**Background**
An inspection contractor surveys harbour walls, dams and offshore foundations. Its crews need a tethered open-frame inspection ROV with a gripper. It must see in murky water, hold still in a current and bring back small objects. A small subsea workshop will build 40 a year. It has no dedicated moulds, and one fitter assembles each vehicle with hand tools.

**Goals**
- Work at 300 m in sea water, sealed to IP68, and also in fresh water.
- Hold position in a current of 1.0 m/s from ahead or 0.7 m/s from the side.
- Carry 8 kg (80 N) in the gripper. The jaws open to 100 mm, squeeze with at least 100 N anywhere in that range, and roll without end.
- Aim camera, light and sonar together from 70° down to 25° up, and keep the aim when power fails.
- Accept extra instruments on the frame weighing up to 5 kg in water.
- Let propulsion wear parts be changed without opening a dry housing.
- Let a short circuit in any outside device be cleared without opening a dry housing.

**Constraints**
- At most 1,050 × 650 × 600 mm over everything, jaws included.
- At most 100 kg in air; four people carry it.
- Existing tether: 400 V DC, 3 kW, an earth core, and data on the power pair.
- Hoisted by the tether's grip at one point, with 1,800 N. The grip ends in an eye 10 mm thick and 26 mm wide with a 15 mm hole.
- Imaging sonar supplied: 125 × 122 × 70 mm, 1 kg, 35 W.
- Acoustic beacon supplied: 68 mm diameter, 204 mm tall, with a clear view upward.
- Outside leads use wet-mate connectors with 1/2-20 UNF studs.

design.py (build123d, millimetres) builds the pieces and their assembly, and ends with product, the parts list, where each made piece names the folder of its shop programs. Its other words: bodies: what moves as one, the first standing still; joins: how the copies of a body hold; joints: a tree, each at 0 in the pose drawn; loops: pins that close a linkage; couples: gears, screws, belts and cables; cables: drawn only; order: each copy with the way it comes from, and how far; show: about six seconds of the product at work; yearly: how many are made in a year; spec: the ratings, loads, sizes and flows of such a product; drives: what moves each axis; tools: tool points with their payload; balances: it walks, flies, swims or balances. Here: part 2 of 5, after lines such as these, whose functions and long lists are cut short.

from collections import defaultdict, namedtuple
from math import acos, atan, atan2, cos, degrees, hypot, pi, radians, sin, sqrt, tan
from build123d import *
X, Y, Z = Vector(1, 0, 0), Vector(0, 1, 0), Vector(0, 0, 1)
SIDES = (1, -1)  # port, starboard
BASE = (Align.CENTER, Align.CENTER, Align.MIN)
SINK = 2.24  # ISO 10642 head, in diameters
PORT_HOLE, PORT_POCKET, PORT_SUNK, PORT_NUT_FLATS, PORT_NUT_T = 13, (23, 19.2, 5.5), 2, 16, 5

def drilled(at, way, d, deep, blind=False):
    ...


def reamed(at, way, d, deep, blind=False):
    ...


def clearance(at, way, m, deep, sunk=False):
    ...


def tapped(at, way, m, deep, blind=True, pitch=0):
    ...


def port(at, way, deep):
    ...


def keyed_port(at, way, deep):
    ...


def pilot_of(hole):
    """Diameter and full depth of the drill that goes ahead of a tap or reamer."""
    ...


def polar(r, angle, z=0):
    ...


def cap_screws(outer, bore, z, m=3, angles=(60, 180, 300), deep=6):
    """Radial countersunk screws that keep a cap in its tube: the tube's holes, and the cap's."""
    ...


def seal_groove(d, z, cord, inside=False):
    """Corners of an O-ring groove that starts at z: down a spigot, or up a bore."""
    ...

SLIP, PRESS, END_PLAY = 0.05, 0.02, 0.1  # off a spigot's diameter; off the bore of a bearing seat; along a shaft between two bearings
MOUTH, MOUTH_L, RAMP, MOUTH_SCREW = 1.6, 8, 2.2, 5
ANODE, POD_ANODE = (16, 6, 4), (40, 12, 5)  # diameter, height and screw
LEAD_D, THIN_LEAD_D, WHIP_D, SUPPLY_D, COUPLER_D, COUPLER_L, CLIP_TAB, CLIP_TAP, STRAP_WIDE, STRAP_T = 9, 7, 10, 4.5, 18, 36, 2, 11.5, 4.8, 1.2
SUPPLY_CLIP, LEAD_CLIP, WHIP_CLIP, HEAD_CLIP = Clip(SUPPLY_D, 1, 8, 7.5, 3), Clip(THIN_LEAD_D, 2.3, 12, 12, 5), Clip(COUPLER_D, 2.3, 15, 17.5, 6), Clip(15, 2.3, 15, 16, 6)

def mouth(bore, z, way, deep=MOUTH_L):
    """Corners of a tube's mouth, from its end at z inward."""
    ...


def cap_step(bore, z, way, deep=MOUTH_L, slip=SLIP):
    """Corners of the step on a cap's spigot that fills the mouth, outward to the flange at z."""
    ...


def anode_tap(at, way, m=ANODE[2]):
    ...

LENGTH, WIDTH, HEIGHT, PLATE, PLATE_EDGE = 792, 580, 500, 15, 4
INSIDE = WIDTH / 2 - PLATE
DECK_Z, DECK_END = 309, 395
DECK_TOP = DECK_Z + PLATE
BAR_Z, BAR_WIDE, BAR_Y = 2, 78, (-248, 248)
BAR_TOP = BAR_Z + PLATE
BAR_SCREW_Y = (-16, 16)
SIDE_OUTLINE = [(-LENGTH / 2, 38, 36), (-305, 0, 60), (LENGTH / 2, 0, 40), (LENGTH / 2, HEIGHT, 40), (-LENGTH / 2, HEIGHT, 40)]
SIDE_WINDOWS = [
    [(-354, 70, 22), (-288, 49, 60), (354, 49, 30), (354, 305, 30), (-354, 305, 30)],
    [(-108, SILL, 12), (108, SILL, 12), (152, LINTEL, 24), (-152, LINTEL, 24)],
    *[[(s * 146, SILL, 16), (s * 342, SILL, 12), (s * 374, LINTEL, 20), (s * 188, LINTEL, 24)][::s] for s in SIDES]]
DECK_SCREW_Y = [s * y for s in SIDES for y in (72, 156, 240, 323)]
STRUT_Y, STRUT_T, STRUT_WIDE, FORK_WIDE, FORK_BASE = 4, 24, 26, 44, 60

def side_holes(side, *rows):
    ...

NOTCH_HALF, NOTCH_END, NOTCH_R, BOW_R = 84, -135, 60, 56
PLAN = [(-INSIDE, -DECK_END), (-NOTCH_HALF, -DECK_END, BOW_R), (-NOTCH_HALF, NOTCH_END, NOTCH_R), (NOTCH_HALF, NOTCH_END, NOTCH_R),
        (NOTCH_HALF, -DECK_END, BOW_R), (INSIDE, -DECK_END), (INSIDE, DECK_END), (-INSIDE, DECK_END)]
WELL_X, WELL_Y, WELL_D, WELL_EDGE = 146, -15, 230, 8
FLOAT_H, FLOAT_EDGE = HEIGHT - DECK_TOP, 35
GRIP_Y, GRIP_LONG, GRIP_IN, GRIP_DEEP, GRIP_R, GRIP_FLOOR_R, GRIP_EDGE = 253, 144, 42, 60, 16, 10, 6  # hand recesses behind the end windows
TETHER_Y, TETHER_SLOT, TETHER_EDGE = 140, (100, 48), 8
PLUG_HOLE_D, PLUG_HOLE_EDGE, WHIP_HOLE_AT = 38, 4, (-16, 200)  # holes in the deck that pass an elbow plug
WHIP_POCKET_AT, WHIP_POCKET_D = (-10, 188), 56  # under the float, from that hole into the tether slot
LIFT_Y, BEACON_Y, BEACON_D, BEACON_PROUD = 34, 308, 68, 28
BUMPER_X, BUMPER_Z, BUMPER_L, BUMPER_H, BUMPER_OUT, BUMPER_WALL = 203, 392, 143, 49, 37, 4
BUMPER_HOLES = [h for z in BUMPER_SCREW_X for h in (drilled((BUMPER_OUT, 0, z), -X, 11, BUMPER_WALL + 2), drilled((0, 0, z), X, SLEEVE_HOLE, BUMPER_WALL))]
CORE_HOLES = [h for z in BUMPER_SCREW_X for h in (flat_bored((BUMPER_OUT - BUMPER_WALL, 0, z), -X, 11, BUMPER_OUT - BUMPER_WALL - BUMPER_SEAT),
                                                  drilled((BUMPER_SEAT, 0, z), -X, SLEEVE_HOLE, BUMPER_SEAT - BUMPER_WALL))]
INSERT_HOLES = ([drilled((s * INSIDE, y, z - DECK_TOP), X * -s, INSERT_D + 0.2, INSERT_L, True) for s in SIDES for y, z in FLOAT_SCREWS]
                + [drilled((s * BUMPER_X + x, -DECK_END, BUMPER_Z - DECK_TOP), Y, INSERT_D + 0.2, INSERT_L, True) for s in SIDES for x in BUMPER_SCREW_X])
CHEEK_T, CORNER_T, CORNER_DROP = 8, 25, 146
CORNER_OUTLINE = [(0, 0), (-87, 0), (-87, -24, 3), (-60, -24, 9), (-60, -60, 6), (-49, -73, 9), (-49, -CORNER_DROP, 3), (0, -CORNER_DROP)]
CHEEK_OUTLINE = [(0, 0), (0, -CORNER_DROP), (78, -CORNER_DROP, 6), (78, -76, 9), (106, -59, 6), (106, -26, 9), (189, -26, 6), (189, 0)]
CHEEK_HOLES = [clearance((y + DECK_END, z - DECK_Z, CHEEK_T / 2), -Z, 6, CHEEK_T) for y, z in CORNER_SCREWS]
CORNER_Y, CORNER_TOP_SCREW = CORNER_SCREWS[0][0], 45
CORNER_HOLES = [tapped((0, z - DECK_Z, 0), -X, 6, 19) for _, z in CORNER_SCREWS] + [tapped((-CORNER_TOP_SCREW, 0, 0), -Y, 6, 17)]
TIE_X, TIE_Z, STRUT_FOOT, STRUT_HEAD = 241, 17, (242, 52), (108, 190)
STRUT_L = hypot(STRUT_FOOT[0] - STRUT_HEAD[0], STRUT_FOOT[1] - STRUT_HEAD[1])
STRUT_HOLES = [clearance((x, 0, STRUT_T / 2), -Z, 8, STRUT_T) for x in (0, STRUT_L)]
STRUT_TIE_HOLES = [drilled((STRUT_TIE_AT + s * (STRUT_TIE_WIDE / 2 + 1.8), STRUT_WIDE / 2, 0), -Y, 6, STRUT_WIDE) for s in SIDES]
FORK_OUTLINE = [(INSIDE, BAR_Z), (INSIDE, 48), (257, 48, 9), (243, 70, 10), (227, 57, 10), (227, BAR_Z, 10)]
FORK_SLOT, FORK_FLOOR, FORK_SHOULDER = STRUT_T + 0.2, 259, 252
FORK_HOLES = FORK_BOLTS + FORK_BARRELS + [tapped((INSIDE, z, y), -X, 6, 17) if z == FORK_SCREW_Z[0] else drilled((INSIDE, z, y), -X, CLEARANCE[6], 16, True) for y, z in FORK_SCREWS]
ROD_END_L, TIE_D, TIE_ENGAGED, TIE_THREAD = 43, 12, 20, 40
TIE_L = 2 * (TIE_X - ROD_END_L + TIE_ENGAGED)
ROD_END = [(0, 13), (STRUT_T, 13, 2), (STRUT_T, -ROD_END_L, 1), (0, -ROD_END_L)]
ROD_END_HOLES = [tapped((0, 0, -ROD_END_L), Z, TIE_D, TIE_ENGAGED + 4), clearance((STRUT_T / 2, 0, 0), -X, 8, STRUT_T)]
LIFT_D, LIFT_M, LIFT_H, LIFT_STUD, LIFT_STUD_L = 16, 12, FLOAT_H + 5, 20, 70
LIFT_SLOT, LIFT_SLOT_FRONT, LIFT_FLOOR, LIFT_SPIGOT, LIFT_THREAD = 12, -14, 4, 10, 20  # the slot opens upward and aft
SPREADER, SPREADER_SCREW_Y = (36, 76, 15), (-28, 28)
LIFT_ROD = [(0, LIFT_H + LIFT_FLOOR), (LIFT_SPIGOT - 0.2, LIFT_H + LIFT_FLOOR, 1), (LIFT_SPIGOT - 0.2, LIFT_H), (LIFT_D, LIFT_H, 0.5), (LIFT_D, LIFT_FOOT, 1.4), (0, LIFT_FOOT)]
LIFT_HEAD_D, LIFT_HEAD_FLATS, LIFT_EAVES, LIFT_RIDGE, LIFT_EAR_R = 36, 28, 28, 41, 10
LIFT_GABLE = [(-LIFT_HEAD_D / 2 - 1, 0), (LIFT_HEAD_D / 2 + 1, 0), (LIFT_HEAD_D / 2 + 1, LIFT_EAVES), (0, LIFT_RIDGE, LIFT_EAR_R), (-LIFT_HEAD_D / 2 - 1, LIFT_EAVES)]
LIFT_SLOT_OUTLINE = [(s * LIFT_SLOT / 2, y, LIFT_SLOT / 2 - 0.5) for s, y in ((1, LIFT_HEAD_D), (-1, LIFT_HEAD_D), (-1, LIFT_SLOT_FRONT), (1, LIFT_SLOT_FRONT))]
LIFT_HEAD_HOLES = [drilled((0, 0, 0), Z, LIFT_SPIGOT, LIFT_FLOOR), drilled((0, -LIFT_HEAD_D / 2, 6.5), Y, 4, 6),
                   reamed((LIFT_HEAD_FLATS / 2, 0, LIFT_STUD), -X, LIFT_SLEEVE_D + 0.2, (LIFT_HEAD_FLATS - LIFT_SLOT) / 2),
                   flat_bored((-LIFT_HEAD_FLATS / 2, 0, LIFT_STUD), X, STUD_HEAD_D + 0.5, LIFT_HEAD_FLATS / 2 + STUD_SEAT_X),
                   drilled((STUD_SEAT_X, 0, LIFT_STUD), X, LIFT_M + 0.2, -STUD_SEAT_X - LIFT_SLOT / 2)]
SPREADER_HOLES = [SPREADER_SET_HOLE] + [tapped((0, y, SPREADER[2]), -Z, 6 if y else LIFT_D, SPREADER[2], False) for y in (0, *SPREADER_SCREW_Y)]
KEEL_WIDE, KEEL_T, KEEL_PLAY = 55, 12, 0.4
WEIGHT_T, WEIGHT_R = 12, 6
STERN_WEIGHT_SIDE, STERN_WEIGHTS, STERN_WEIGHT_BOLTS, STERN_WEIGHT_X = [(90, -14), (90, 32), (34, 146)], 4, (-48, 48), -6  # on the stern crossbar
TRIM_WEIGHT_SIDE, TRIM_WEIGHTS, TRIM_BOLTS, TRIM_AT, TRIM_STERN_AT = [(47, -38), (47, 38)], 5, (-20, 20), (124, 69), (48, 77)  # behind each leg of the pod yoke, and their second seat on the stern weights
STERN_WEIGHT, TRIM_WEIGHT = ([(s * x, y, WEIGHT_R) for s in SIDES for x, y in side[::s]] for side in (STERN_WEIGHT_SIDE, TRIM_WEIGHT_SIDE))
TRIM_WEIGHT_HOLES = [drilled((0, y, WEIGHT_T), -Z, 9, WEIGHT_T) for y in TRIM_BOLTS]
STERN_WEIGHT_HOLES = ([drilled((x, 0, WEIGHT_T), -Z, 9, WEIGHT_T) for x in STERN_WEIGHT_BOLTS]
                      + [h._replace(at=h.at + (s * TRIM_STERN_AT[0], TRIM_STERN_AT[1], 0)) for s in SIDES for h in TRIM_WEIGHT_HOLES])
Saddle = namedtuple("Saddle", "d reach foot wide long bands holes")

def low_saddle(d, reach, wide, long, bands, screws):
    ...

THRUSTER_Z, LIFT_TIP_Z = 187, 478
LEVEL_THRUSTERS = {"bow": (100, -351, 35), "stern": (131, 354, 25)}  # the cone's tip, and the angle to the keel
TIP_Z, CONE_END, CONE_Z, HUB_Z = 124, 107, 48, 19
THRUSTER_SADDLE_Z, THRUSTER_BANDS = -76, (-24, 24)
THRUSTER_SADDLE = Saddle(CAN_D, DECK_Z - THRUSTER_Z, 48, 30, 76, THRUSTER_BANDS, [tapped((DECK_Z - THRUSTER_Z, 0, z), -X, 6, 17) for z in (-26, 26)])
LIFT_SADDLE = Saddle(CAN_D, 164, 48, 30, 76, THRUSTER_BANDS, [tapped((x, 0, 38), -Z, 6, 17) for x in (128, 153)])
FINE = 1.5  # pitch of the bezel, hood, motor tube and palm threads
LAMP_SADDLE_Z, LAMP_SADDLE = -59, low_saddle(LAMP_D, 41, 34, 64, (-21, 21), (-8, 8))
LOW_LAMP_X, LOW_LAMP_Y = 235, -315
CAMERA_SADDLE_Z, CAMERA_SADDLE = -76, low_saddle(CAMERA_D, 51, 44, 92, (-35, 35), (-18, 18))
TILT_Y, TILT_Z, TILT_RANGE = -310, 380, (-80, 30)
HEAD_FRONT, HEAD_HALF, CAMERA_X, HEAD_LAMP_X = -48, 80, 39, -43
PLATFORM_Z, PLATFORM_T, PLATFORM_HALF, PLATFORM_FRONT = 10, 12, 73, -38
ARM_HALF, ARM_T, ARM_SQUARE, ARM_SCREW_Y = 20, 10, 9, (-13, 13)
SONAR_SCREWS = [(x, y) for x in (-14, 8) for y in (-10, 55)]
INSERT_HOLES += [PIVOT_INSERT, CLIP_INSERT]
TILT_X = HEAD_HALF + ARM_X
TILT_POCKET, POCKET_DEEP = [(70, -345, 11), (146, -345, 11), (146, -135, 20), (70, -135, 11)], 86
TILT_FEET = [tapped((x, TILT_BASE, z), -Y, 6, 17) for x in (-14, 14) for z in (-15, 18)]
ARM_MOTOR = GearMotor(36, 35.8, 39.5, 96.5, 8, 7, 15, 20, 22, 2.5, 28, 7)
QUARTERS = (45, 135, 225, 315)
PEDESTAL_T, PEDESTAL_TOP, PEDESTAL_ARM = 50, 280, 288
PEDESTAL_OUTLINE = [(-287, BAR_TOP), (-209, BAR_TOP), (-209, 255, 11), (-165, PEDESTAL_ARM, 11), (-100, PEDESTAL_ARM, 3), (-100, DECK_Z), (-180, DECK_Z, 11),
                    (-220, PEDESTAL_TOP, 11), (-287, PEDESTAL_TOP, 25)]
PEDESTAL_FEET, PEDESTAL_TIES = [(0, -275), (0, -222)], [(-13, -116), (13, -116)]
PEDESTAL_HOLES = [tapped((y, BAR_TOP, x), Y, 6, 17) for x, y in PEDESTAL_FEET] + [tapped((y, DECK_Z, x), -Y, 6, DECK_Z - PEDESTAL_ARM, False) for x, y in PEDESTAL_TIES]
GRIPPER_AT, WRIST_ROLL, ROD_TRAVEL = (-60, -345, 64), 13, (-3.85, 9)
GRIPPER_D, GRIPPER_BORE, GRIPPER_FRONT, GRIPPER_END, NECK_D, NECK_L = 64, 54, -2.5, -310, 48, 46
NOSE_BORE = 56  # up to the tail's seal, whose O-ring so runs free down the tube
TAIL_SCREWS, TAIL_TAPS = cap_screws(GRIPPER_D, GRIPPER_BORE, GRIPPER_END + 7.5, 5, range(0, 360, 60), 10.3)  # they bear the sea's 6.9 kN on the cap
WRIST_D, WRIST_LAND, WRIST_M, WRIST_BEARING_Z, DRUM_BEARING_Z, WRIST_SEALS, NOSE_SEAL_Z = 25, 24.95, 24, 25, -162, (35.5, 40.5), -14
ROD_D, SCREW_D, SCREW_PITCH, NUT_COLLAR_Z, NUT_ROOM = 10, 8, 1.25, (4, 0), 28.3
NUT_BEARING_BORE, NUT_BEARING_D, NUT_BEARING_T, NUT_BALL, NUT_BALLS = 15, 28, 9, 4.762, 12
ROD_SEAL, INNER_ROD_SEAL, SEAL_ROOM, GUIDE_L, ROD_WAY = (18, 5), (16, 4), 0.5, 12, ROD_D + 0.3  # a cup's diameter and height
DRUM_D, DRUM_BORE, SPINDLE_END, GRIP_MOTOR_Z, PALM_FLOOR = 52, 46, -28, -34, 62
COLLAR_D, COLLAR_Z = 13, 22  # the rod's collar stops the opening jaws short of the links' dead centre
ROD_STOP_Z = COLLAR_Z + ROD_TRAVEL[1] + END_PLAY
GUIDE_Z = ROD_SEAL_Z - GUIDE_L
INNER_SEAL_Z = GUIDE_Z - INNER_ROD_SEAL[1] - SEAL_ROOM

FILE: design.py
WRIST_SPINDLE = [(21.5, PALM_FLOOR, 0.3), (21.5, 56.5), (WRIST_M, 56.5, 1), (WRIST_M, 50), (21.5, 50), (21.5, 47), (23, 47), (WRIST_LAND, 44.3), (WRIST_LAND, 32.8), (WRIST_D, 32),
                 (WRIST_D, WRIST_BEARING_Z), (28.5, WRIST_BEARING_Z), (28.5, WRIST_BEARING_Z - 1), (36, WRIST_BEARING_Z - 1, 0.5), (36, -20), (DRUM_BORE - SLIP, -20, 0.3),
                 (DRUM_BORE - SLIP, SPINDLE_END, 0.5), (NUT_ROOM, SPINDLE_END, 0.5), (NUT_ROOM, 13), (17, 13), (17, 14.5),
                 (COLLAR_D + 1, 14.5), (COLLAR_D + 1, ROD_STOP_Z), (ROD_WAY, ROD_STOP_Z), (ROD_WAY, INNER_SEAL_Z), (INNER_ROD_SEAL[0], INNER_SEAL_Z), (INNER_ROD_SEAL[0], GUIDE_Z, 0.3),
                 (ROD_SEAL[0], GUIDE_Z), (ROD_SEAL[0], PALM_FLOOR, 0.5)]
DRUM_SCREWS, SPINDLE_TAPS = cap_screws(DRUM_D, DRUM_BORE, -24.5)
DOWEL_AT = (18.5, 0)
WRIST_SPINDLE_HOLES = SPINDLE_TAPS + [reamed((*DOWEL_AT, SPINDLE_END), Z, 3, 4, True)]
NUT_SET_Z = -22
DRIVE_NUT = [(NUT_BEARING_BORE, 13.5, 0.4), (NUT_BEARING_BORE, NUT_COLLAR_Z[0]), *[(24, z) for z in NUT_COLLAR_Z], (NUT_BEARING_BORE, NUT_COLLAR_Z[1]), (NUT_BEARING_BORE, -6),
             (14.8, -6.5), (14.8, -30, 0.5), (0, -30), (0, 13.5)]
DRIVE_NUT_HOLES = [tapped((0, 0, 13.5), -Z, SCREW_D, 26.5, False, SCREW_PITCH), reamed((0, 0, -30), Z, ARM_MOTOR.shaft, 17, True), tapped((7.4, 0, NUT_SET_Z), -X, 4, 4.2, False)]
SPACER_TOP = NUT_COLLAR_Z[1] - NUT_BEARING_T - END_PLAY
THRUST_SPACER = [(NUT_ROOM - 0.1, SPACER_TOP, 0.3), (NUT_ROOM - 0.1, SPINDLE_END, 0.3), (21, SPINDLE_END), (21, SPACER_TOP)]
THRUST_SPACER_HOLES = [drilled((NUT_ROOM / 2, 0, NUT_SET_Z), -X, 6, 5.5)]
MOTOR_FLANGE = [(DRUM_BORE - SLIP, SPINDLE_END, 0.3), (DRUM_BORE - SLIP, GRIP_MOTOR_Z, 0.5), (ARM_MOTOR.boss + 0.1, GRIP_MOTOR_Z, 0.3),
                (ARM_MOTOR.boss + 0.1, GRIP_MOTOR_Z + 3), (17, GRIP_MOTOR_Z + 3), (17, SPINDLE_END)]
FLANGE_SCREWS = [clearance(polar(ARM_MOTOR.pcd / 2, a, SPINDLE_END), -Z, 3, 6, True) for a in QUARTERS]
MOTOR_FLANGE_HOLES = FLANGE_SCREWS + [reamed((*DOWEL_AT, SPINDLE_END), -Z, 3, 6)]
SLIP_RING_Z, SLIP_RING_T, SLIP_RING_D, SLIP_RING_HUB, SLIP_RING_BORE, SLIP_LEAD_X = -154, 10, 48, 36, 28, 16.5
DRUM_HUB_D, DRUM_SET_Z, WRIST_MOTOR_Z = 18, -165.5, -181
# The sea pushes the wrist in with 1.5 kN: the drum's hub bears on the carrier through a thrust ball bearing and a shim, which is picked to take up the end play.
DRUM_END, SHIM_T, THRUST_D, THRUST_T = -169, 0.5, 16, 5
CARRIER_WALL = DRUM_END - SHIM_T - THRUST_T
MOTOR_DRUM = [(DRUM_D, -20, 0.3), (DRUM_D, SLIP_RING_Z + SLIP_RING_T, 1), (SLIP_RING_BORE - SLIP, SLIP_RING_Z + SLIP_RING_T), (SLIP_RING_BORE - SLIP, DRUM_BEARING_Z + 7),
              (WRIST_D, DRUM_BEARING_Z + 7), (WRIST_D, DRUM_BEARING_Z, 0.5), (DRUM_HUB_D, DRUM_BEARING_Z), (DRUM_HUB_D, DRUM_END, 0.5),
              (ARM_MOTOR.shaft, DRUM_END, 0.3), (ARM_MOTOR.shaft, -140), (43, -140), (43, GRIP_MOTOR_Z), (DRUM_BORE, GRIP_MOTOR_Z), (DRUM_BORE, -20, 0.3)]
CARRIER_LEAD = (0, 21.7)
MOTOR_DRUM_HOLES = DRUM_SCREWS + [tapped((DRUM_HUB_D / 2, 0, DRUM_SET_Z), -X, 4, 5.8, False)] + [drilled((s * SLIP_LEAD_X, 0, SLIP_RING_Z + SLIP_RING_T), Z, 4, 4) for s in SIDES]
GRIPPER_CAP_Z, CARRIER_END, TAIL_SEAL_Z, BOSS_FLOOR = -280, -289, -291.5, WRIST_MOTOR_Z + ARM_MOTOR.boss_h + 0.2
WRIST_CARRIER = [(NOSE_BORE - 0.1, SLIP_RING_Z + 9, 0.5), (NOSE_BORE - 0.1, CARRIER_WALL, 0.5), (GRIPPER_BORE - 0.1, CARRIER_WALL), (GRIPPER_BORE - 0.1, CARRIER_END, 0.3), (47, CARRIER_END, 0.5),
                 (47, WRIST_MOTOR_Z), (ARM_MOTOR.boss + 0.5, WRIST_MOTOR_Z), (ARM_MOTOR.boss + 0.5, BOSS_FLOOR), (9, BOSS_FLOOR), (9, CARRIER_WALL), (37, CARRIER_WALL),
                 (37, SLIP_RING_Z, 0.4), (SLIP_RING_D + 0.1, SLIP_RING_Z), (SLIP_RING_D + 0.1, SLIP_RING_Z + 9, 0.5)]
CARRIER_SCREWS, CARRIER_TAPS = cap_screws(GRIPPER_BORE - 0.1, 47, CARRIER_END + 5)
CARRIER_SCREWS = [h._replace(sink=h.sink + 0.6) for h in CARRIER_SCREWS]  # the heads lie under the tube's bore
WRIST_MOTOR_SCREWS = [clearance(polar(ARM_MOTOR.pcd / 2, a, CARRIER_WALL), -Z, 3, CARRIER_WALL - WRIST_MOTOR_Z) for a in QUARTERS]
WRIST_CARRIER_HOLES = CARRIER_SCREWS + WRIST_MOTOR_SCREWS + [drilled((NOSE_BORE / 2, 0, DRUM_SET_Z), -X, 6, 10), drilled((*CARRIER_LEAD, SLIP_RING_Z), -Z, 3.5, SLIP_RING_Z - WRIST_MOTOR_Z)]
GRIPPER_CAP = [(0, CARRIER_END), (29, CARRIER_END), (29, GRIPPER_CAP_Z, 2), (47 - SLIP, GRIPPER_CAP_Z, 0.5), (47 - SLIP, CARRIER_END), (GRIPPER_BORE - SLIP, CARRIER_END, 0.3), *seal_groove(GRIPPER_BORE - SLIP, TAIL_SEAL_Z, 2.5),
               (GRIPPER_BORE - SLIP, GRIPPER_END, 0.8), (0, GRIPPER_END)]
GRIPPER_PORT = port((0, 0, GRIPPER_END), Z, CARRIER_END - GRIPPER_END)
GRIPPER_ANODE = anode_tap(polar(20.5, 90, GRIPPER_END), Z)
GRIPPER_CAP_HOLES = [GRIPPER_PORT, GRIPPER_ANODE] + TAIL_TAPS + CARRIER_TAPS
JAW_HALF, JAW_T, LINK_T, LINK_WIDE, PIN_D, PIN_PLAY = 20, 5, 4, 15, 6, 0.3
PALM_PIN, LINK_PIN, JAW_PIN = (28, 57), (28, 84), (9.5, 87)
PALM_OUTLINE = [(-35, NECK_L + 1, 4), (35, NECK_L + 1, 4), (35, 68, 6), (-35, 68, 6)]
PALM_SET_Z, PALM_ANODE = 54, anode_tap((-11, -JAW_HALF, 58), Y)
PALM_HOLES = ([tapped((0, 0, NECK_L + 1), Z, WRIST_M, 12, True, FINE), drilled((0, 0, PALM_FLOOR), Z, 10.3, 6), tapped((0, -JAW_HALF, PALM_SET_Z), Y, 5, 9, False)]
              + [reamed((s * PALM_PIN[0], JAW_HALF, PALM_PIN[1]), -Y, PIN_D, 2 * JAW_HALF) for s in SIDES] + [PALM_ANODE])
CROSSHEAD_Z, CROSSHEAD_HALF = 73, JAW_HALF - JAW_T - 0.2
CROSSHEAD_OUTLINE = [(-12, CROSSHEAD_Z, 2), (12, CROSSHEAD_Z, 2), (15.5, 82, 3), (15.5, 93, 5), (-15.5, 93, 5), (-15.5, 82, 3)]
ROD_TOP, ROD_TIP_D, ROD_PIN_Z, ROD_PIN_D, ROD_NECK = CROSSHEAD_Z + 17, 9, CROSSHEAD_Z + 8, 4, 6.2  # the rod's plain tip slides in and is pinned, with 80 MPa of shear at most
CROSSHEAD_HOLES = ([reamed((s * JAW_PIN[0], CROSSHEAD_HALF, JAW_PIN[1]), -Y, PIN_D, 2 * CROSSHEAD_HALF) for s in SIDES]
                   + [reamed((0, CROSSHEAD_HALF, ROD_PIN_Z), -Y, ROD_PIN_D, 2 * CROSSHEAD_HALF), reamed((0, 0, CROSSHEAD_Z), Z, ROD_TIP_D, 20)])
PUSH_ROD = [(0, ROD_TOP), (ROD_TIP_D - SLIP, ROD_TOP, 0.8), (ROD_TIP_D - SLIP, CROSSHEAD_Z), (ROD_D - SLIP, CROSSHEAD_Z - 1.4), (ROD_D - SLIP, COLLAR_Z), (COLLAR_D, COLLAR_Z),
            (COLLAR_D, 19, 0.3), (ROD_NECK, 19), (ROD_NECK, 16), (SCREW_D, 16), (SCREW_D, -7, 0.9), (0, -7)]
PUSH_ROD_HOLES = [reamed((0, ROD_TIP_D / 2, ROD_PIN_Z), -Y, ROD_PIN_D, ROD_TIP_D)]
JAW_TIP, JAW_GAP, TIP_BLOCK_Z = 169, 17, 143
TIP_OUTLINE = [(13, TIP_BLOCK_Z), (30, TIP_BLOCK_Z), (27, JAW_TIP, 2), (JAW_GAP, JAW_TIP)]
JAW_OUTLINE = [(3, 80, 6), (35, 76, 7), (35, 96, 20), *TIP_OUTLINE[1:], TIP_OUTLINE[0], (3, 93, 6)]
JAW_SCALLOPS = [(-2.5, 111, 14), (2.5, 133.5, 13)]  # centre and radius
TIP_SCREWS = [(22, 162), (21.5, 150)]
JAW_HOLES = [reamed((*p, JAW_T), -Z, PIN_D, JAW_T) for p in (JAW_PIN, LINK_PIN)] + [clearance((*p, JAW_T), -Z, 4, JAW_T) for p in TIP_SCREWS]
TIP_HOLES = [tapped((*p, s * (JAW_HALF - JAW_T)), Z * -s, 4, 9) for p in TIP_SCREWS for s in SIDES]
LINK_HOLES = [drilled((*p, LINK_T), -Z, 4.1, LINK_T) for p in (PALM_PIN, LINK_PIN)]
PIN_HALF = JAW_HALF + PIN_PLAY
PIVOT_PIN = [(0, PIN_HALF), (PIN_D - SLIP, PIN_HALF, 0.3), (PIN_D - SLIP, -PIN_HALF, 0.3), (0, -PIN_HALF)]
PIVOT_PIN_HOLES = [tapped((0, 0, s * PIN_HALF), Z * -s, 4, 9) for s in SIDES]
PIVOT_SLEEVE = [*PIVOT_PIN[1:3], (4.1, -PIN_HALF), (4.1, PIN_HALF)]
GRIPPER_SADDLE_Z, GRIPPER_SADDLE = -87, low_saddle(GRIPPER_D, GRIPPER_AT[2] - BAR_TOP, 44, 92, (-35, 35), (-18, 18))

# ---------------------------------------------------------------- electronics pod: z aft from the tube's middle, y up
POD_Y, POD_Z, POD_D, POD_BORE, POD_WAIST, POD_HALF, POD_FLANGE, POD_FLOOR = 31, 205, 160, 144, 142, 133, 14, -2
POD_MOUTH_L, POD_SCREW_Z, POD_SEALS, POD_SLIP, POD_RECESS = 11, -7, (-15, -22.5), 0.1, 118
POD_TUBE = [(POD_D, POD_HALF, 0.5), (POD_D, -POD_HALF, 0.5), *mouth(POD_BORE, -POD_HALF, 1, POD_MOUTH_L), (POD_BORE, 33 - POD_HALF), (POD_WAIST, 35 - POD_HALF),
            (POD_WAIST, POD_HALF - 35), (POD_BORE, POD_HALF - 33), *mouth(POD_BORE, POD_HALF, -1, POD_MOUTH_L)[::-1]]
POD_SCREWS = {s: cap_screws(POD_D, POD_BORE + MOUTH, s * (POD_HALF + POD_SCREW_Z), 4, QUARTERS)[0] for s in SIDES}
# At each end a screw bonds tube and cap for the earth: its toothed washer bites a masked spot of the tube, and the cap's thread is bare.
BOND_SCREWS, BOND_WASHER_T = [clearance((0, -POD_D / 2, s * (POD_HALF + POD_SCREW_Z)), Y, 4, (POD_D - POD_BORE) / 2) for s in SIDES], 0.8
POD_TUBE_HOLES = POD_SCREWS[1] + POD_SCREWS[-1] + BOND_SCREWS
POD_CAP = [(0, POD_FLANGE), (POD_D, POD_FLANGE, 2), (POD_D, 0, 0.5), *cap_step(POD_BORE, 0, -1, POD_MOUTH_L, POD_SLIP)[::-1],
           *[p for z in POD_SEALS for p in seal_groove(POD_BORE - POD_SLIP, z, 3.53)], (POD_BORE - POD_SLIP, -31, 1), (POD_RECESS, -31, 0.5), (POD_RECESS, POD_FLOOR), (0, POD_FLOOR)]
PORT_R = 48  # eight ports in a ring leave 14 between the locking sleeves
BOW_AIMS = {"tilt": 45, "camera": 67.5, "head lamp": 112.5, "sonar": 112.5, "compass": 180, "gripper": 270, "altimeter": 292.5, "low lamps": 315}  # round the ring, and where each key points
STERN_AIMS = {"starboard lift": 90, "tether": 90, "beacon": 90, "port lift": 90, "port stern": 270, "port bow": 270, "starboard bow": 270, "starboard stern": 270}
BOW_PORTS, STERN_PORTS = ({name: (keyed_port(polar(PORT_R, 22.5 + 45 * k, POD_FLANGE), -Z, POD_FLANGE - POD_FLOOR), polar(1, aim)) for k, (name, aim) in enumerate(aims.items())}
                          for aims in (BOW_AIMS, STERN_AIMS))
VENT_PORT = port((0, 0, POD_FLANGE), -Z, POD_FLANGE - POD_FLOOR)
JACK_HOLES = [tapped((s * (POD_D / 2 - 4), 0, POD_FLANGE), -Z, 4, POD_FLANGE, False) for s in SIDES]  # two screws in these push on the tube's end and draw the cap
POD_CAP_TAPS = cap_screws(POD_D, POD_BORE + MOUTH, POD_SCREW_Z, 4, QUARTERS, 7.9)[1] + [tapped((0, -(POD_BORE + MOUTH) / 2, POD_SCREW_Z), Y, 4, 7.1)] + JACK_HOLES
# The converters' baseplates are screwed under the thick tray, the tray's end to the heat block, and that to the stern cap, all on heat paste. Nothing touches the tube.
# With 100 W the baseplates stand 50 K over the sea at most: 30 along the tray, 13 across joints, block and cap, 7 into the water.
BLOCK_D, BLOCK_T, BLOCK_SCREWS, TRAY_SCREW_X = 76, 9, [(u, v) for u in (-12, 12) for v in (-31, 31)], (-26, 0, 26)
TRAY_T, TRAY_WIDE, TRAY_FRONT, TRAY_BACK = 20, 100, -100, POD_HALF + POD_FLOOR - BLOCK_T
TRAY_TOP = TRAY_T / 2
TRAY_OUTLINE = [(s * TRAY_WIDE / 2, z, 4) for s, z in ((-1, TRAY_FRONT), (1, TRAY_FRONT), (1, TRAY_BACK), (-1, TRAY_BACK))]
HEAT_BLOCK = [(0, TRAY_BACK + BLOCK_T), (BLOCK_D, TRAY_BACK + BLOCK_T, 0.5), (BLOCK_D, TRAY_BACK, 0.5), (0, TRAY_BACK)]
BLOCK_TRAY_SCREWS = [clearance((x, 0, TRAY_BACK + BLOCK_T), -Z, 5, BLOCK_T)._replace(sink=SINK * 5 + 0.6) for x in TRAY_SCREW_X]  # the heads lie under the face
BLOCK_CAP_SCREWS = [clearance((u, v, TRAY_BACK), Z, 5, BLOCK_T) for u, v in BLOCK_SCREWS]
BLOCK_HOLES = BLOCK_TRAY_SCREWS + BLOCK_CAP_SCREWS
BOW_CAP_HOLES = [hole for hole, _ in BOW_PORTS.values()] + [VENT_PORT] + POD_CAP_TAPS
EARTH_AT, LUG_T, LUG_END, LUG_BARREL, LUG_TUBE, LOCK_WASHER_T = (0, 53, POD_FLOOR), 1.6, 7, 7, 4.2, 0.9  # M4 earth stud on a masked spot of the stern cap
POD_ANODE_TAP = anode_tap((0, 0, POD_FLANGE), -Z, POD_ANODE[2])
STERN_CAP_HOLES = [hole for hole, _ in STERN_PORTS.values()] + POD_CAP_TAPS + [tapped((u, v, POD_FLOOR), Z, 5, 8.3) for u, v in BLOCK_SCREWS] + [tapped(EARTH_AT, Z, 4, 7), POD_ANODE_TAP]
POD_BOARD, POD_BOARD_POSTS, POWER_BOARD_Z, CONTROL_BOARD_Z, POST_L, MODEM_POST_L = (100, 100), [(x, y) for x in (-44, 44) for y in (-44, 44)], 51, -50, 8, 25
# DOSA half-brick: 2.28 x 2.4 x 0.51 in, holes on 1.9 x 2 in, power pins on 1.9 x 1.4 in, inputs toward its +x. The pins point away from the tray and are soldered
# in the converter board, which the bricks' own screws hold on their bushes. The payload converter is turned round, so all 48 V pins lie along one edge.
CONVERTER, CONVERTER_Z, CONVERTER_PITCH, BRICK_ROW, BRICK_HOLE, BRICK_PIN = (57.9, 61, 13), 3, 65, 48.26 / 2, 50.8 / 2, 35.56 / 2
BRICK_BUSH, BRICK_PIN_L, BRICK_PIN_PLAY = 4, 7, 0.3
BRICK_SCREWS = [(s * BRICK_ROW, k * BRICK_HOLE) for s in SIDES for k in SIDES]
BRICK_PINS = [(row * BRICK_ROW, k * BRICK_PIN, d) for row, d in ((1, 1), (-1, 2)) for k in (-1, 1)]  # input plus and minus, output plus and minus, with their diameters
BRICKS = [("Bus converter", CONVERTER_PITCH, 1), ("Bus converter", 0, 1), ("Payload converter", -CONVERTER_PITCH, -1)]  # along the board, and which way round
CONVERTER_BOARD, CONVERTER_SCREWS = (96, 196), [(x, at + y) for _, at, _ in BRICKS for x, y in BRICK_SCREWS]
LINE_INLET, CARRIER_OUTLET, PAYLOAD_OUTLET = (10, CONVERTER_PITCH / 2), (-7, -34), (0, -69)
# Two brass pillars carry the 48 V bus through the tray, from the converter board to the power board.
PILLAR_X, PILLAR_Z, PILLAR_FLATS, PILLAR_HOLE, PILLAR_WAY, PILLAR_WASHER_T = -39, (18, 36), 8, 5.3, 15, 1.2
PILLAR_L = BRICK_BUSH + CONVERTER[2] + TRAY_T + POST_L
PILLAR_TAPS = [tapped((0, 0, 0), Z, 5, 10, False), tapped((0, 0, PILLAR_L), -Z, 5, 10, False)]
CONVERTER_PILLARS, POWER_PILLARS = [(PILLAR_X, z - CONVERTER_Z) for z in PILLAR_Z], [(PILLAR_X, POWER_BOARD_Z - z) for z in PILLAR_Z]  # 0 V and 48 V on each board
FUSE_Z, FUSE_SIZE, EAR_T, EAR_SCREW_X = 109, (46, 14, 16), 2, (-27, 27)
SUPPLY_X, CLIP_Z = 36, 68  # the sheathed 400 V pair goes through the tray, and by a clip on its underside to its screwed plug
TRAY_HOLES = ([tapped((x, TRAY_TOP, z - y), -Y, 3, 7) for z in (POWER_BOARD_Z, CONTROL_BOARD_Z) for x, y in POD_BOARD_POSTS] + [tapped((x, 0, TRAY_BACK), -Z, 5, 12.6) for x in TRAY_SCREW_X]
              + [tapped((x, TRAY_TOP, FUSE_Z), -Y, 3, 5) for x in EAR_SCREW_X] + [tapped((x, -TRAY_TOP, CONVERTER_Z + y), Y, 3, 7.2) for x, y in CONVERTER_SCREWS]
              + [tapped((SUPPLY_X + SUPPLY_CLIP.reach, -TRAY_TOP, CLIP_Z), Y, 3, 6), drilled((SUPPLY_X + 3, TRAY_TOP, FUSE_Z), -Y, 12, TRAY_T)._replace(sink=14)]
              + [drilled((PILLAR_X, TRAY_TOP, z), -Y, PILLAR_WAY, TRAY_T) for z in PILLAR_Z])
FEED_SOCKETS = {name: (14 * k - 35, -27) for k, name in enumerate(("port lift", "port stern", "port bow", "starboard bow", "starboard stern", "starboard lift"))}  # on the power board
# Side-entry sockets along the control board's front edge face the tube's mouth.
PAYLOAD_SOCKETS = {name: (x, 39.5) for name, x in (("lamps", -33.7), ("tilt", -19), ("altimeter", -5.5), ("gripper", 6.7), ("compass", 20.2), ("camera and sonar", 33.7))}
POWER_LINK, CONTROL_LINK, MODEM_LINK, BEACON_SOCKET, CONTROL_INLET = (0, 42), (0, -42), (22, -42), (-20, -42), (-42, 0)
POD_WAYS = {  # of the wires inside
    "line": [(34, 17, 110), (39, 5, 111), (39, -11, 108), (37, -18, 96)],
    "inlet": [(40, -15, 47), (52, -26, 32), (48, -45, 23), (27, -58, 24), (11, -50, 30)],
    "carrier": [(-16, -40, -29), (-35, -40, -23), (-51, -29, -14), (-56, 2, -4), (-49, 27, 2), (-31, 42, 5), (-16, 49, 0)],
    "payload": [(-9, -40, -66), (-28, -42, -64), (-49, -33, -61), (-63, -7, -59), (-66, 12, -57), (-60, 27, -54), (-49, 29, -51)],
    "bow": [(26, -43, 103), (41, -38, 90), (55, -25, 80), (58, 3, 73), (49, 30, 70), (34, 48, 70), (16, 53, 73), (5, 42, 77)],
    "stern": [(51, -14, 104), (56, -5, 94), (57, 6, 87), (54, 21, 80), (44, 33, 74), (29, 33, 75)],
    "lift": [(45, 22, 110), (45, 30, 100), (40, 33, 90), (36, 29, 82)],
    "beacon data": [(-13, 50, 99), (-2, 52, 54), (5, 51, 14)],
    "beacon": [(-20, 45, 96), (-20, 47, 65), (-20, 44, 15), (-20, 33, -1)],
}
POD_SADDLE_Y = (-75, 115)
POD_SADDLE = Saddle(POD_D, DECK_Z - POD_Z, DECK_Z - POD_Z - 2, 90, 44, (0,), [tapped((DECK_Z - POD_Z, s * 26, s * 14.5), -X, 6, 17) for s in SIDES])
YOKE_T, YOKE_SCREW_X = 20, (-18, 18)
YOKE_Y = STRUT_Y - STRUT_T / 2 - YOKE_T / 2
YOKE_HALF = [(98, -100, 11), (104, -174, 11), (192, -174, 11), (216, -128, 14), (126, -28, 14), (126, 4, 14), (98, 4, 11), (98, 44, 20), (30, DECK_Z - POD_Z)]
YOKE_OUTLINE = YOKE_HALF + [(-x, *rest) for x, *rest in YOKE_HALF[::-1]]
TRIM_SCREWS = [clearance((s * TRIM_AT[0], TRIM_AT[1] + y - POD_Z, YOKE_T / 2), -Z, 8, YOKE_T, True) for s in SIDES for y in TRIM_BOLTS]
YOKE_CLIPS = {name: (tapped((x, YOKE_HALF[corner][1], 0), Y, LEAD_CLIP.m, CLIP_TAP), tab)  # under its arch and its feet
              for name, x, corner, tab in (("altimeter", 62, 0, X), ("gripper", -26, 0, -X), ("port lamp", 144, 1, -Z), ("starboard lamp", -144, 1, -Z))}
YOKE_HOLES = ([clearance((s * STRUT_HEAD[0], STRUT_HEAD[1] - POD_Z, YOKE_T / 2), -Z, 8, YOKE_T) for s in SIDES]
              + [tapped((x, DECK_Z - POD_Z, 0), -Y, 6, 17) for x in YOKE_SCREW_X] + TRIM_SCREWS + [hole for hole, _ in YOKE_CLIPS.values()])
ALTIMETER_AT, ALTIMETER_D, ALTIMETER_H, ALTIMETER_NOSE, ALTIMETER_SCREW_X = (126, 238), 52, 42, 22, (-20, 20)
ALTIMETER_GLAND = Vector(0, -38, 22)  # the mouth of its moulded cable gland
# Compass, attitude and depth sensor share a housing in a pocket of the float, 300 from the 48 V bus, whose field is under 0.4 microtesla there.
COMPASS_AT, COMPASS_D, COMPASS_H, COMPASS_SCREW_Y = (-122, -194), 54, 80, (-21, 21)
COMPASS_POCKET_D, COMPASS_NECK = COMPASS_D + 2, 24  # its neck reaches through the deck, so the plug's locking ring is free below
# Two holes from the bow notch, at the pocket's foot and roof, flood, vent and drain it, and bring the sea to the pressure port.
COMPASS_VENT_D, COMPASS_VENT_L, COMPASS_VENT_Y, COMPASS_VENT_Z = 6, 16, -200, (6, POCKET_DEEP - 4)
COMPASS_VENTS = [drilled((-NOTCH_HALF, COMPASS_VENT_Y, z), -X, COMPASS_VENT_D, COMPASS_VENT_L) for z in COMPASS_VENT_Z]


# ---------------------------------------------------------------- where the units lie
def frame(origin, z_dir=Z, x_dir=None):
    return Location(Plane(Vector(origin), x_dir=x_dir, z_dir=z_dir))


def point(place, at):
    return (place * Pos(Vector(at))).position


def heading(place, way):
    return point(place, way) - place.position


def level_thruster(side, tip_x, tip_y, angle):
    axis = Vector(-side * sin(radians(angle)), cos(radians(angle)) * (1 if tip_y > 0 else -1), 0)
    return frame(Vector(side * tip_x, tip_y, THRUSTER_Z) - axis * TIP_Z, axis, Z)


SIDE_NAME = {1: "port", -1: "starboard"}
THRUSTERS = {f"{SIDE_NAME[s]} {end}": level_thruster(s, *tip) for end, tip in LEVEL_THRUSTERS.items() for s in SIDES}
THRUSTERS |= {f"{SIDE_NAME[s]} lift": frame((s * WELL_X, WELL_Y, LIFT_TIP_Z - TIP_Z), Z, -Y) for s in SIDES}
PROPELLERS = (("port lift", 1, 0), ("starboard lift", -1, 0), ("port bow", -1, 0), ("starboard bow", 1, 87), ("port stern", 1, 38), ("starboard stern", -1, 0))  # hand, and where a blade stands
THRUSTER_SEATS = {name: (LIFT_SADDLE, place * Pos(0, 0, DECK_Z - LIFT_SADDLE.long / 2 - place.position.Z)) if "lift" in name else (THRUSTER_SADDLE, place * Pos(0, 0, THRUSTER_SADDLE_Z))
                  for name, place in THRUSTERS.items()}
TILT = Pos(0, TILT_Y, TILT_Z)
TILT_UNIT = frame((TILT_X, TILT_Y, TILT_Z), -Y, -X)
CAMERA = frame((CAMERA_X, HEAD_FRONT, PLATFORM_Z + PLATFORM_T + CAMERA_SADDLE.reach), -Y, -Z)  # on the head

HEAD_LAMP = frame((HEAD_LAMP_X, HEAD_FRONT, PLATFORM_Z + PLATFORM_T + LAMP_SADDLE.reach), -Y, -Z)
LOW_LAMPS = {s: frame((s * LOW_LAMP_X, LOW_LAMP_Y, BAR_TOP + LAMP_SADDLE.reach), -Y, -Z) for s in SIDES}
GRIPPER = frame(GRIPPER_AT, -Y, X) * Rot(0, 0, -WRIST_ROLL)
GRIPPER_SEAT = frame(GRIPPER_AT, -Y, -Z) * Pos(0, 0, GRIPPER_SADDLE_Z)
POD = frame((0, POD_Y, POD_Z), Y, -X)
POD_SEATS = [frame((0, y, POD_Z), Y, Z) for y in POD_SADDLE_Y]
YOKE = frame((0, YOKE_Y, POD_Z), -Y, X)
# The tether is plugged onto a whip, whose socket is clipped to a post in the float's slot and leans toward the lift head. The whip rises straight from an elbow on the pod,
# passes the deck's rounded hole without touching it, and bends at 15 diameters.
WHIP_END, WHIP_LEAN, WHIP_POST_T, WHIP_POST_BACK, WHIP_POST_SCREW_Y = (-7, 156, 429), 28, 38, 164, (128, 154)
COUPLER = Pos(WHIP_END) * Rot(WHIP_LEAN, 0, 0)
WHIP_CLIP_HOLE = tapped(point(COUPLER, (WHIP_CLIP.reach, -COUPLER_D / 2 - WHIP_CLIP.wall, COUPLER_L / 2)), heading(COUPLER, -Y), WHIP_CLIP.m, CLIP_TAP)
POST_TOP, POST_BROW = (WHIP_CLIP_HOLE.at + heading(COUPLER, (0, -thick, 10)) for thick in (0, 18))
WHIP_POST = [(POST_BROW.Y, DECK_TOP), (WHIP_POST_BACK, DECK_TOP), (WHIP_POST_BACK, POST_TOP.Z - (WHIP_POST_BACK - POST_TOP.Y) / tan(radians(WHIP_LEAN)), 20),
             (POST_TOP.Y, POST_TOP.Z, 2), (POST_BROW.Y, POST_BROW.Z, 2)]
WHIP_POST_HOLES = [tapped((0, y, DECK_TOP), Z, 6, 17) for y in WHIP_POST_SCREW_Y] + [WHIP_CLIP_HOLE]
# Straps hold the thrusters' leads on the struts, under the stern thrusters' cans and along the pod. Angles are from the top.
CAN_TIE_Z, CAN_TIE_ANGLES = -117, (173.5, 186.5)  # the saddle stops this strap toward the propeller
POD_TIE_Y, POD_TIE_ANGLES = 88, {"lift": 50, "stern": 140, "bow": 158}


def through_plate(saddle, place, thick=PLATE):
    """The countersunk holes by which a plate holds a saddle."""
    return [clearance(point(place, h.at - h.way * thick), heading(place, h.way), h.d, thick, True) for h in saddle.holes]


def in_deck(spots):
    return [clearance((x, y, DECK_TOP), -Z, 6, PLATE, True) for x, y in spots]


SADDLE_SCREWS = [h for saddle, place in [*THRUSTER_SEATS.values(), *[(POD_SADDLE, p) for p in POD_SEATS]] for h in through_plate(saddle, place)]
YOKE_SCREWS = in_deck((x, YOKE_Y) for x in YOKE_SCREW_X)
CORNER_TOP_SCREWS = in_deck((s * (INSIDE - CHEEK_T - CORNER_TOP_SCREW), CORNER_Y) for s in SIDES)
BEACON_SCREW_Y = (-26, 26)
BEACON_TAPS = [port((0, 0, 0), Z, 13)] + [tapped((0, y, 0), Z, 6, 17, False) for y in BEACON_SCREW_Y]
BEACON_SCREWS = [clearance((0, BEACON_Y + y, DECK_Z), Z, 6, PLATE) for y in BEACON_SCREW_Y]
COMPASS_TAPS = [port((0, 0, -PLATE), Z, 13)] + [tapped((0, y, 0), Z, 5, 12, False) for y in COMPASS_SCREW_Y]
COMPASS_SCREWS = [clearance((COMPASS_AT[0], COMPASS_AT[1] + y, DECK_Z), Z, 5, PLATE, True) for y in COMPASS_SCREW_Y]
TILT_UNIT_SCREWS = [clearance(point(TILT_UNIT, h.at) - Z * PLATE, Z, 6, PLATE, True) for h in TILT_FEET]
SPREADER_SCREWS = in_deck((0, LIFT_Y + y) for y in SPREADER_SCREW_Y)
WHIP_POST_SCREWS = [clearance((0, y, DECK_Z), Z, 6, PLATE, True) for y in WHIP_POST_SCREW_Y]
TILT_LEAD_AT = (TILT_X - 4, -158)
DECK_HOLES = (SADDLE_SCREWS + YOKE_SCREWS + CORNER_TOP_SCREWS + SPREADER_SCREWS + WHIP_POST_SCREWS + TILT_UNIT_SCREWS + COMPASS_SCREWS + in_deck(PEDESTAL_TIES)
              + [h._replace(at=h.at + Z * PLATE, way=-Z) for h in BEACON_SCREWS]
              + [clearance((0, LIFT_Y, DECK_TOP), -Z, LIFT_D, PLATE)] + [tapped((s * INSIDE, y, DECK_Z + PLATE / 2), X * -s, 4, 17) for s in SIDES for y in DECK_SCREW_Y])
BAR_END_HOLES = [[tapped((s * INSIDE, y + dy, BAR_Z + PLATE / 2), X * -s, 6, 17) for s in SIDES for dy in BAR_SCREW_Y] for y in BAR_Y]
BAR_SADDLE_SCREWS = [h for s in SIDES for h in through_plate(LAMP_SADDLE, LOW_LAMPS[s] * Pos(0, 0, LAMP_SADDLE_Z))]
GRIPPER_SADDLE_SCREWS = through_plate(GRIPPER_SADDLE, GRIPPER_SEAT)
PEDESTAL_FOOT_SCREWS = [clearance((x, y, BAR_Z), Z, 6, PLATE, True) for x, y in PEDESTAL_FEET]
BOW_BAR_HOLES = BAR_END_HOLES[0] + BAR_SADDLE_SCREWS + GRIPPER_SADDLE_SCREWS + PEDESTAL_FOOT_SCREWS
ALTIMETER_TAPS = [tapped((x, 0, 0), Z, 5, 12, False) for x in ALTIMETER_SCREW_X]
ALTIMETER_SCREWS = [clearance((ALTIMETER_AT[0] + x, ALTIMETER_AT[1], BAR_Z), Z, 5, PLATE, True) for x in ALTIMETER_SCREW_X]
WEIGHT_SCREWS = [clearance((STERN_WEIGHT_X + x, BAR_Y[1], BAR_Z), Z, 8, PLATE, True) for x in STERN_WEIGHT_BOLTS]
STERN_HOLES = WEIGHT_SCREWS + ALTIMETER_SCREWS + [drilled((*ALTIMETER_AT, BAR_Z), Z, ALTIMETER_NOSE + 1, PLATE)]  # the altimeter looks down through the bar
KEEL_HOLES = BAR_END_HOLES[1] + [h._replace(deep=KEEL_T) for h in STERN_HOLES]
STERN_BAR_HOLES = [h._replace(sink=0) for h in STERN_HOLES]
HEAD_SADDLE_SCREWS = through_plate(CAMERA_SADDLE, CAMERA * Pos(0, 0, CAMERA_SADDLE_Z), PLATFORM_T) + through_plate(LAMP_SADDLE, HEAD_LAMP * Pos(0, 0, LAMP_SADDLE_Z), PLATFORM_T)
HEAD_SADDLE_SCREWS = [h._replace(sink=h.sink + 4) for h in HEAD_SADDLE_SCREWS]  # sunk 2 deeper, to engage two diameters
SONAR_HOLES = [clearance((x, y, PLATFORM_Z + PLATFORM_T), -Z, 5, PLATFORM_T, True) for x, y in SONAR_SCREWS]
ARM_SCREWS = [clearance((s * (HEAD_HALF - ARM_T / 2), y, PLATFORM_Z + PLATFORM_T), -Z, 4, PLATFORM_T) for s in SIDES for y in ARM_SCREW_Y]
PLATFORM_HOLES = HEAD_SADDLE_SCREWS + SONAR_HOLES + ARM_SCREWS
BEARINGS = {"6001": (12, 28, 8, 17.1), "6805": (25, 37, 7, 28.8), "6902": (15, 28, 7, 19.2), "6901": (12, 24, 6, 15.8), "608": (8, 22, 7, 12.5)}  # bore, outside, width, inner ring


# ================================================================ sketches and features that many pieces share
def outline(corners, plane=Plane.XY):
    """A plate's outline, with its corner radii."""
    with BuildSketch() as sketch:
        with BuildLine():
            Polyline(*[c[:2] for c in corners], close=True)
        make_face()
        for x, y, r in (c for c in corners if len(c) > 2):
            fillet(sketch.vertices().sort_by_distance((x, y, 0))[0], r)
    face = sketch.face()
    return plane * (face if face.normal_at().Z > 0 else -face)


def chamfered(corners):
    """A turned section's corners as (radius, z), with its chamfers cut."""
    spots, points = [Vector(c[0] / 2, c[1]) for c in corners], []
    for k, (corner, spot) in enumerate(zip(corners, spots)):
        points += [spot + (other - spot).normalized() * corner[2] for other in (spots[k - 1], spots[(k + 1) % len(spots)])] if len(corner) > 2 else [spot]
    return points


def half_section(corners):
    with BuildSketch(Plane.XZ) as sketch:
        with BuildLine():
            Polyline(*chamfered(corners), close=True)
        make_face()
    return sketch.sketch


def hole_shapes(holes):
    """What drills, countersinks, reamers and taps take out."""
    shapes = []
    for hole in holes:
        corners = [(0, 0), (hole.sink, 0), (hole.d, (hole.sink - hole.d) / 2)] if hole.sink else [(0, 0), (hole.d, 0)]
        corners.append((hole.d, hole.deep))
        core, deep = pilot_of(hole) if hole.blind else (hole.d, hole.deep)
        if core < hole.d:
            corners += [(core, hole.deep), (core, deep)]
        corners.append((0, deep + 0.3 * core * (hole.blind and hole.kind != "flat" and core < 20)))
        shapes.append(frame(hole.at, hole.way) * Solid.revolve(half_section(corners).face(), 360, Axis.Z))
    return shapes


def turned(section, holes=()):
    with BuildPart() as piece:
        revolve(half_section(section), Axis.Z)
        if holes:
            add(hole_shapes(holes), mode=Mode.SUBTRACT)
    return piece.part


def plate(corners, thick, holes, plane=Plane.XY):
    with BuildPart() as piece:
        extrude(outline(corners, plane), thick / 2, both=True)
        add(hole_shapes(holes), mode=Mode.SUBTRACT)
    return piece.part


def port_pocket(hole, key):
    with BuildSketch(Plane(hole.at, key, -hole.way)) as sketch:
        RectangleRounded(*PORT_POCKET)
    return sketch.sketch


def ported_cap(section, holes, ports):
    with BuildPart() as cap:
        revolve(half_section(section), Axis.Z)
        for hole, key in ports:
            extrude(port_pocket(hole, key), PORT_SUNK, mode=Mode.SUBTRACT)
        add(hole_shapes(holes), mode=Mode.SUBTRACT)
    return cap.part


# ================================================================ frame
def side_plate(side):
    with BuildPart() as piece:
        extrude(outline(SIDE_OUTLINE), PLATE / 2, both=True)
        for window in SIDE_WINDOWS:
            extrude(outline(window), PLATE, both=True, mode=Mode.SUBTRACT)
        rims = piece.edges().group_by(Axis.Z)
        fillet(rims[0] + rims[-1], PLATE_EDGE)
        add(hole_shapes(side_holes(side)), mode=Mode.SUBTRACT)
    return piece.part


def make_port_plate():
    return side_plate(1)


def make_starboard_plate():
    return side_plate(-1)


def make_deck():
    with BuildPart() as deck:
        extrude(outline(PLAN, Plane.XY.offset(DECK_Z)), PLATE)
        with BuildSketch(Plane.XY.offset(DECK_Z)):
            with Locations(*[(s * WELL_X, WELL_Y) for s in SIDES]):
                Circle(WELL_D / 2)
            with Locations(COMPASS_AT):
                Circle(COMPASS_NECK / 2 + 1)
            with Locations((0, BEACON_Y)):
                Circle(15)  # for the beacon's plug
            with Locations(TILT_LEAD_AT, WHIP_HOLE_AT):
                Circle(PLUG_HOLE_D / 2)
        extrude(amount=PLATE, mode=Mode.SUBTRACT)
        fillet([e for e in deck.edges().group_by(Axis.Z)[-1].filter_by(GeomType.CIRCLE) if abs(e.radius - PLUG_HOLE_D / 2) < 0.01], PLUG_HOLE_EDGE)
        add(hole_shapes(DECK_HOLES), mode=Mode.SUBTRACT)
    return deck.part


def make_bow_crossbar():
    with BuildPart() as bar:
        with Locations((0, BAR_Y[0], BAR_Z)):
            Box(2 * INSIDE, BAR_WIDE, PLATE, align=BASE)
        add(hole_shapes(BOW_BAR_HOLES), mode=Mode.SUBTRACT)
    return bar.part


def make_stern_crossbar():
    with BuildPart() as bar:
        with Locations((0, BAR_Y[1], BAR_Z)):
            Box(2 * INSIDE, BAR_WIDE, PLATE, align=BASE)
            Box(2 * INSIDE, KEEL_WIDE + KEEL_PLAY, KEEL_T, align=BASE, mode=Mode.SUBTRACT)
        add(hole_shapes(STERN_BAR_HOLES), mode=Mode.SUBTRACT)
    return bar.part


def make_keel_bar():
    with BuildPart() as bar:
        with Locations((0, BAR_Y[1], BAR_Z)):
            Box(2 * INSIDE, KEEL_WIDE, KEEL_T, align=BASE)
        add(hole_shapes(KEEL_HOLES), mode=Mode.SUBTRACT)
    return bar.part


def make_float():
    def top_edges(near):
        return [e for e in body.faces().sort_by(Axis.Z)[-1].edges() if near(e @ 0.5)]

    with BuildPart() as recess:
        with BuildSketch(Plane.XY.offset(FLOAT_H)):
            RectangleRounded(2 * GRIP_IN, GRIP_LONG, GRIP_R)
        extrude(amount=-GRIP_DEEP)
        fillet(recess.edges().group_by(Axis.Z)[0], GRIP_FLOOR_R)
    with BuildPart() as body:
        extrude(outline(PLAN), FLOAT_H)
        fillet(top_edges(lambda p: abs(p.X) < INSIDE - 1), FLOAT_EDGE)
        with Locations(*[(s * WELL_X, WELL_Y, FLOAT_H) for s in SIDES]):
            Hole(WELL_D / 2)
        fillet(top_edges(lambda p: abs(hypot(abs(p.X) - WELL_X, p.Y - WELL_Y) - WELL_D / 2) < 0.1), WELL_EDGE)
        with BuildSketch():
            with Locations((0, TETHER_Y)):
                SlotOverall(*TETHER_SLOT, rotation=90)
        extrude(amount=FLOAT_H, mode=Mode.SUBTRACT)
        fillet(top_edges(lambda p: abs(p.X) < TETHER_SLOT[1] / 2 + 1 and abs(p.Y - TETHER_Y) < TETHER_SLOT[0]), TETHER_EDGE)
        with GridLocations(2 * INSIDE, 2 * GRIP_Y, 2, 2):
            add(recess.part, mode=Mode.SUBTRACT)
        sides = body.faces().filter_by(Axis.X).sort_by(Axis.X)
        rims = top_edges(lambda p: abs(p.X) < INSIDE - 1) + [e for f in (sides[0], sides[-1]) for e in f.edges() if FLOAT_H / 2 < (e @ 0.5).Z < FLOAT_H - 1]
        fillet([e for e in rims if abs((e @ 0.5).X) > INSIDE - GRIP_IN - 1 and abs(abs((e @ 0.5).Y) - GRIP_Y) < GRIP_LONG / 2 + 1], GRIP_EDGE)
        with Locations((0, BEACON_Y, FLOAT_H)):
            Hole(BEACON_D / 2 + 1)
        with Locations((0, LIFT_Y, FLOAT_H)):
            Hole(LIFT_D / 2 + 0.5)
        extrude(outline(TILT_POCKET), POCKET_DEEP, mode=Mode.SUBTRACT)
        for at, d in ((COMPASS_AT, COMPASS_POCKET_D), (WHIP_POCKET_AT, WHIP_POCKET_D)):
            with Locations(at):
                Cylinder(d / 2, POCKET_DEEP, align=BASE, mode=Mode.SUBTRACT)
        add(hole_shapes(INSERT_HOLES + COMPASS_VENTS), mode=Mode.SUBTRACT)
    return body.part


def d_section(inset):
    half, front = BUMPER_H / 2 - inset, BUMPER_OUT - inset
    with BuildSketch() as sketch:
        with BuildLine():
            Polyline((front - half, half), (inset, half), (inset, -half), (front - half, -half))
            ThreePointArc((front - half, -half), (front, 0), (front - half, half))
        make_face()
    return sketch.sketch


def make_bumper():
    with BuildPart() as bumper:
        extrude(d_section(0), BUMPER_L / 2, both=True)
        extrude(d_section(BUMPER_WALL), BUMPER_L, both=True, mode=Mode.SUBTRACT)
        add(hole_shapes(BUMPER_HOLES), mode=Mode.SUBTRACT)
    return bumper.part


def make_bumper_core():
    with BuildPart() as core:
        extrude(d_section(BUMPER_WALL), BUMPER_L / 2, both=True)
        add(hole_shapes(CORE_HOLES), mode=Mode.SUBTRACT)
    return core.part


def make_corner_bracket():
    return plate(CORNER_OUTLINE, CORNER_T, CORNER_HOLES)


def make_corner_cheek():
    return plate(CHEEK_OUTLINE, CHEEK_T, CHEEK_HOLES)


def make_strut_fork():
    with BuildPart() as fork:
        extrude(outline(FORK_OUTLINE), FORK_BASE / 2, both=True)
        with Locations(*[(FORK_SHOULDER if s else FORK_FLOOR, 0, s * (FORK_WIDE + FORK_SLOT) / 2) for s in (-1, 0, 1)]):
            Box(60, 200, FORK_SLOT, align=(Align.MAX, Align.CENTER, Align.CENTER), mode=Mode.SUBTRACT)
        add(hole_shapes(FORK_HOLES), mode=Mode.SUBTRACT)
    return fork.part


def make_strut():
    with BuildPart() as strut:
        with BuildSketch():
            SlotCenterPoint((STRUT_L / 2, 0), (STRUT_L, 0), STRUT_WIDE)
        extrude(amount=STRUT_T / 2, both=True)
        add(hole_shapes(STRUT_HOLES + STRUT_TIE_HOLES), mode=Mode.SUBTRACT)
    return strut.part


def make_tie_rod():
    return turned([(0, TIE_L / 2), (TIE_D, TIE_L / 2, 1), (TIE_D, -TIE_L / 2, 1), (0, -TIE_L / 2)])


def make_rod_end():
    return turned(ROD_END, ROD_END_HOLES)


def make_pod_yoke():
    with BuildPart() as yoke:
        extrude(outline(YOKE_OUTLINE), YOKE_T / 2, both=True)
        Hole(POD_D / 2 + 1)
        add(hole_shapes(YOKE_HOLES), mode=Mode.SUBTRACT)
    return yoke.part


def make_pedestal():
    return plate(PEDESTAL_OUTLINE, PEDESTAL_T, PEDESTAL_HOLES)


def make_lift_rod():
    return turned(LIFT_ROD)


def make_lift_head():
    with BuildPart() as head:
        with BuildSketch():
            Circle(LIFT_HEAD_D / 2)
            Rectangle(LIFT_HEAD_FLATS, LIFT_HEAD_D + 2, mode=Mode.INTERSECT)
        extrude(amount=LIFT_RIDGE)
        extrude(outline(LIFT_GABLE, Plane.YZ), LIFT_HEAD_D, both=True, mode=Mode.INTERSECT)
        extrude(outline(LIFT_SLOT_OUTLINE, Plane.XY.offset(LIFT_FLOOR)), LIFT_RIDGE, mode=Mode.SUBTRACT)
        add(hole_shapes(LIFT_HEAD_HOLES), mode=Mode.SUBTRACT)
    return head.part


def make_lift_spreader():
    with BuildPart() as spreader:
        with BuildSketch():
            RectangleRounded(*SPREADER[:2], 5)
        extrude(amount=SPREADER[2])
        add(hole_shapes(SPREADER_HOLES), mode=Mode.SUBTRACT)
    return spreader.part


def weight(corners, holes):
    with BuildPart() as piece:
        extrude(outline(corners), WEIGHT_T)
        add(hole_shapes(holes), mode=Mode.SUBTRACT)
    return piece.part


def make_stern_weight():
    return weight(STERN_WEIGHT, STERN_WEIGHT_HOLES)


def make_trim_weight():
    return weight(TRIM_WEIGHT, TRIM_WEIGHT_HOLES)


def make_whip_post():
    return plate(WHIP_POST, WHIP_POST_T, WHIP_POST_HOLES, Plane.YZ)
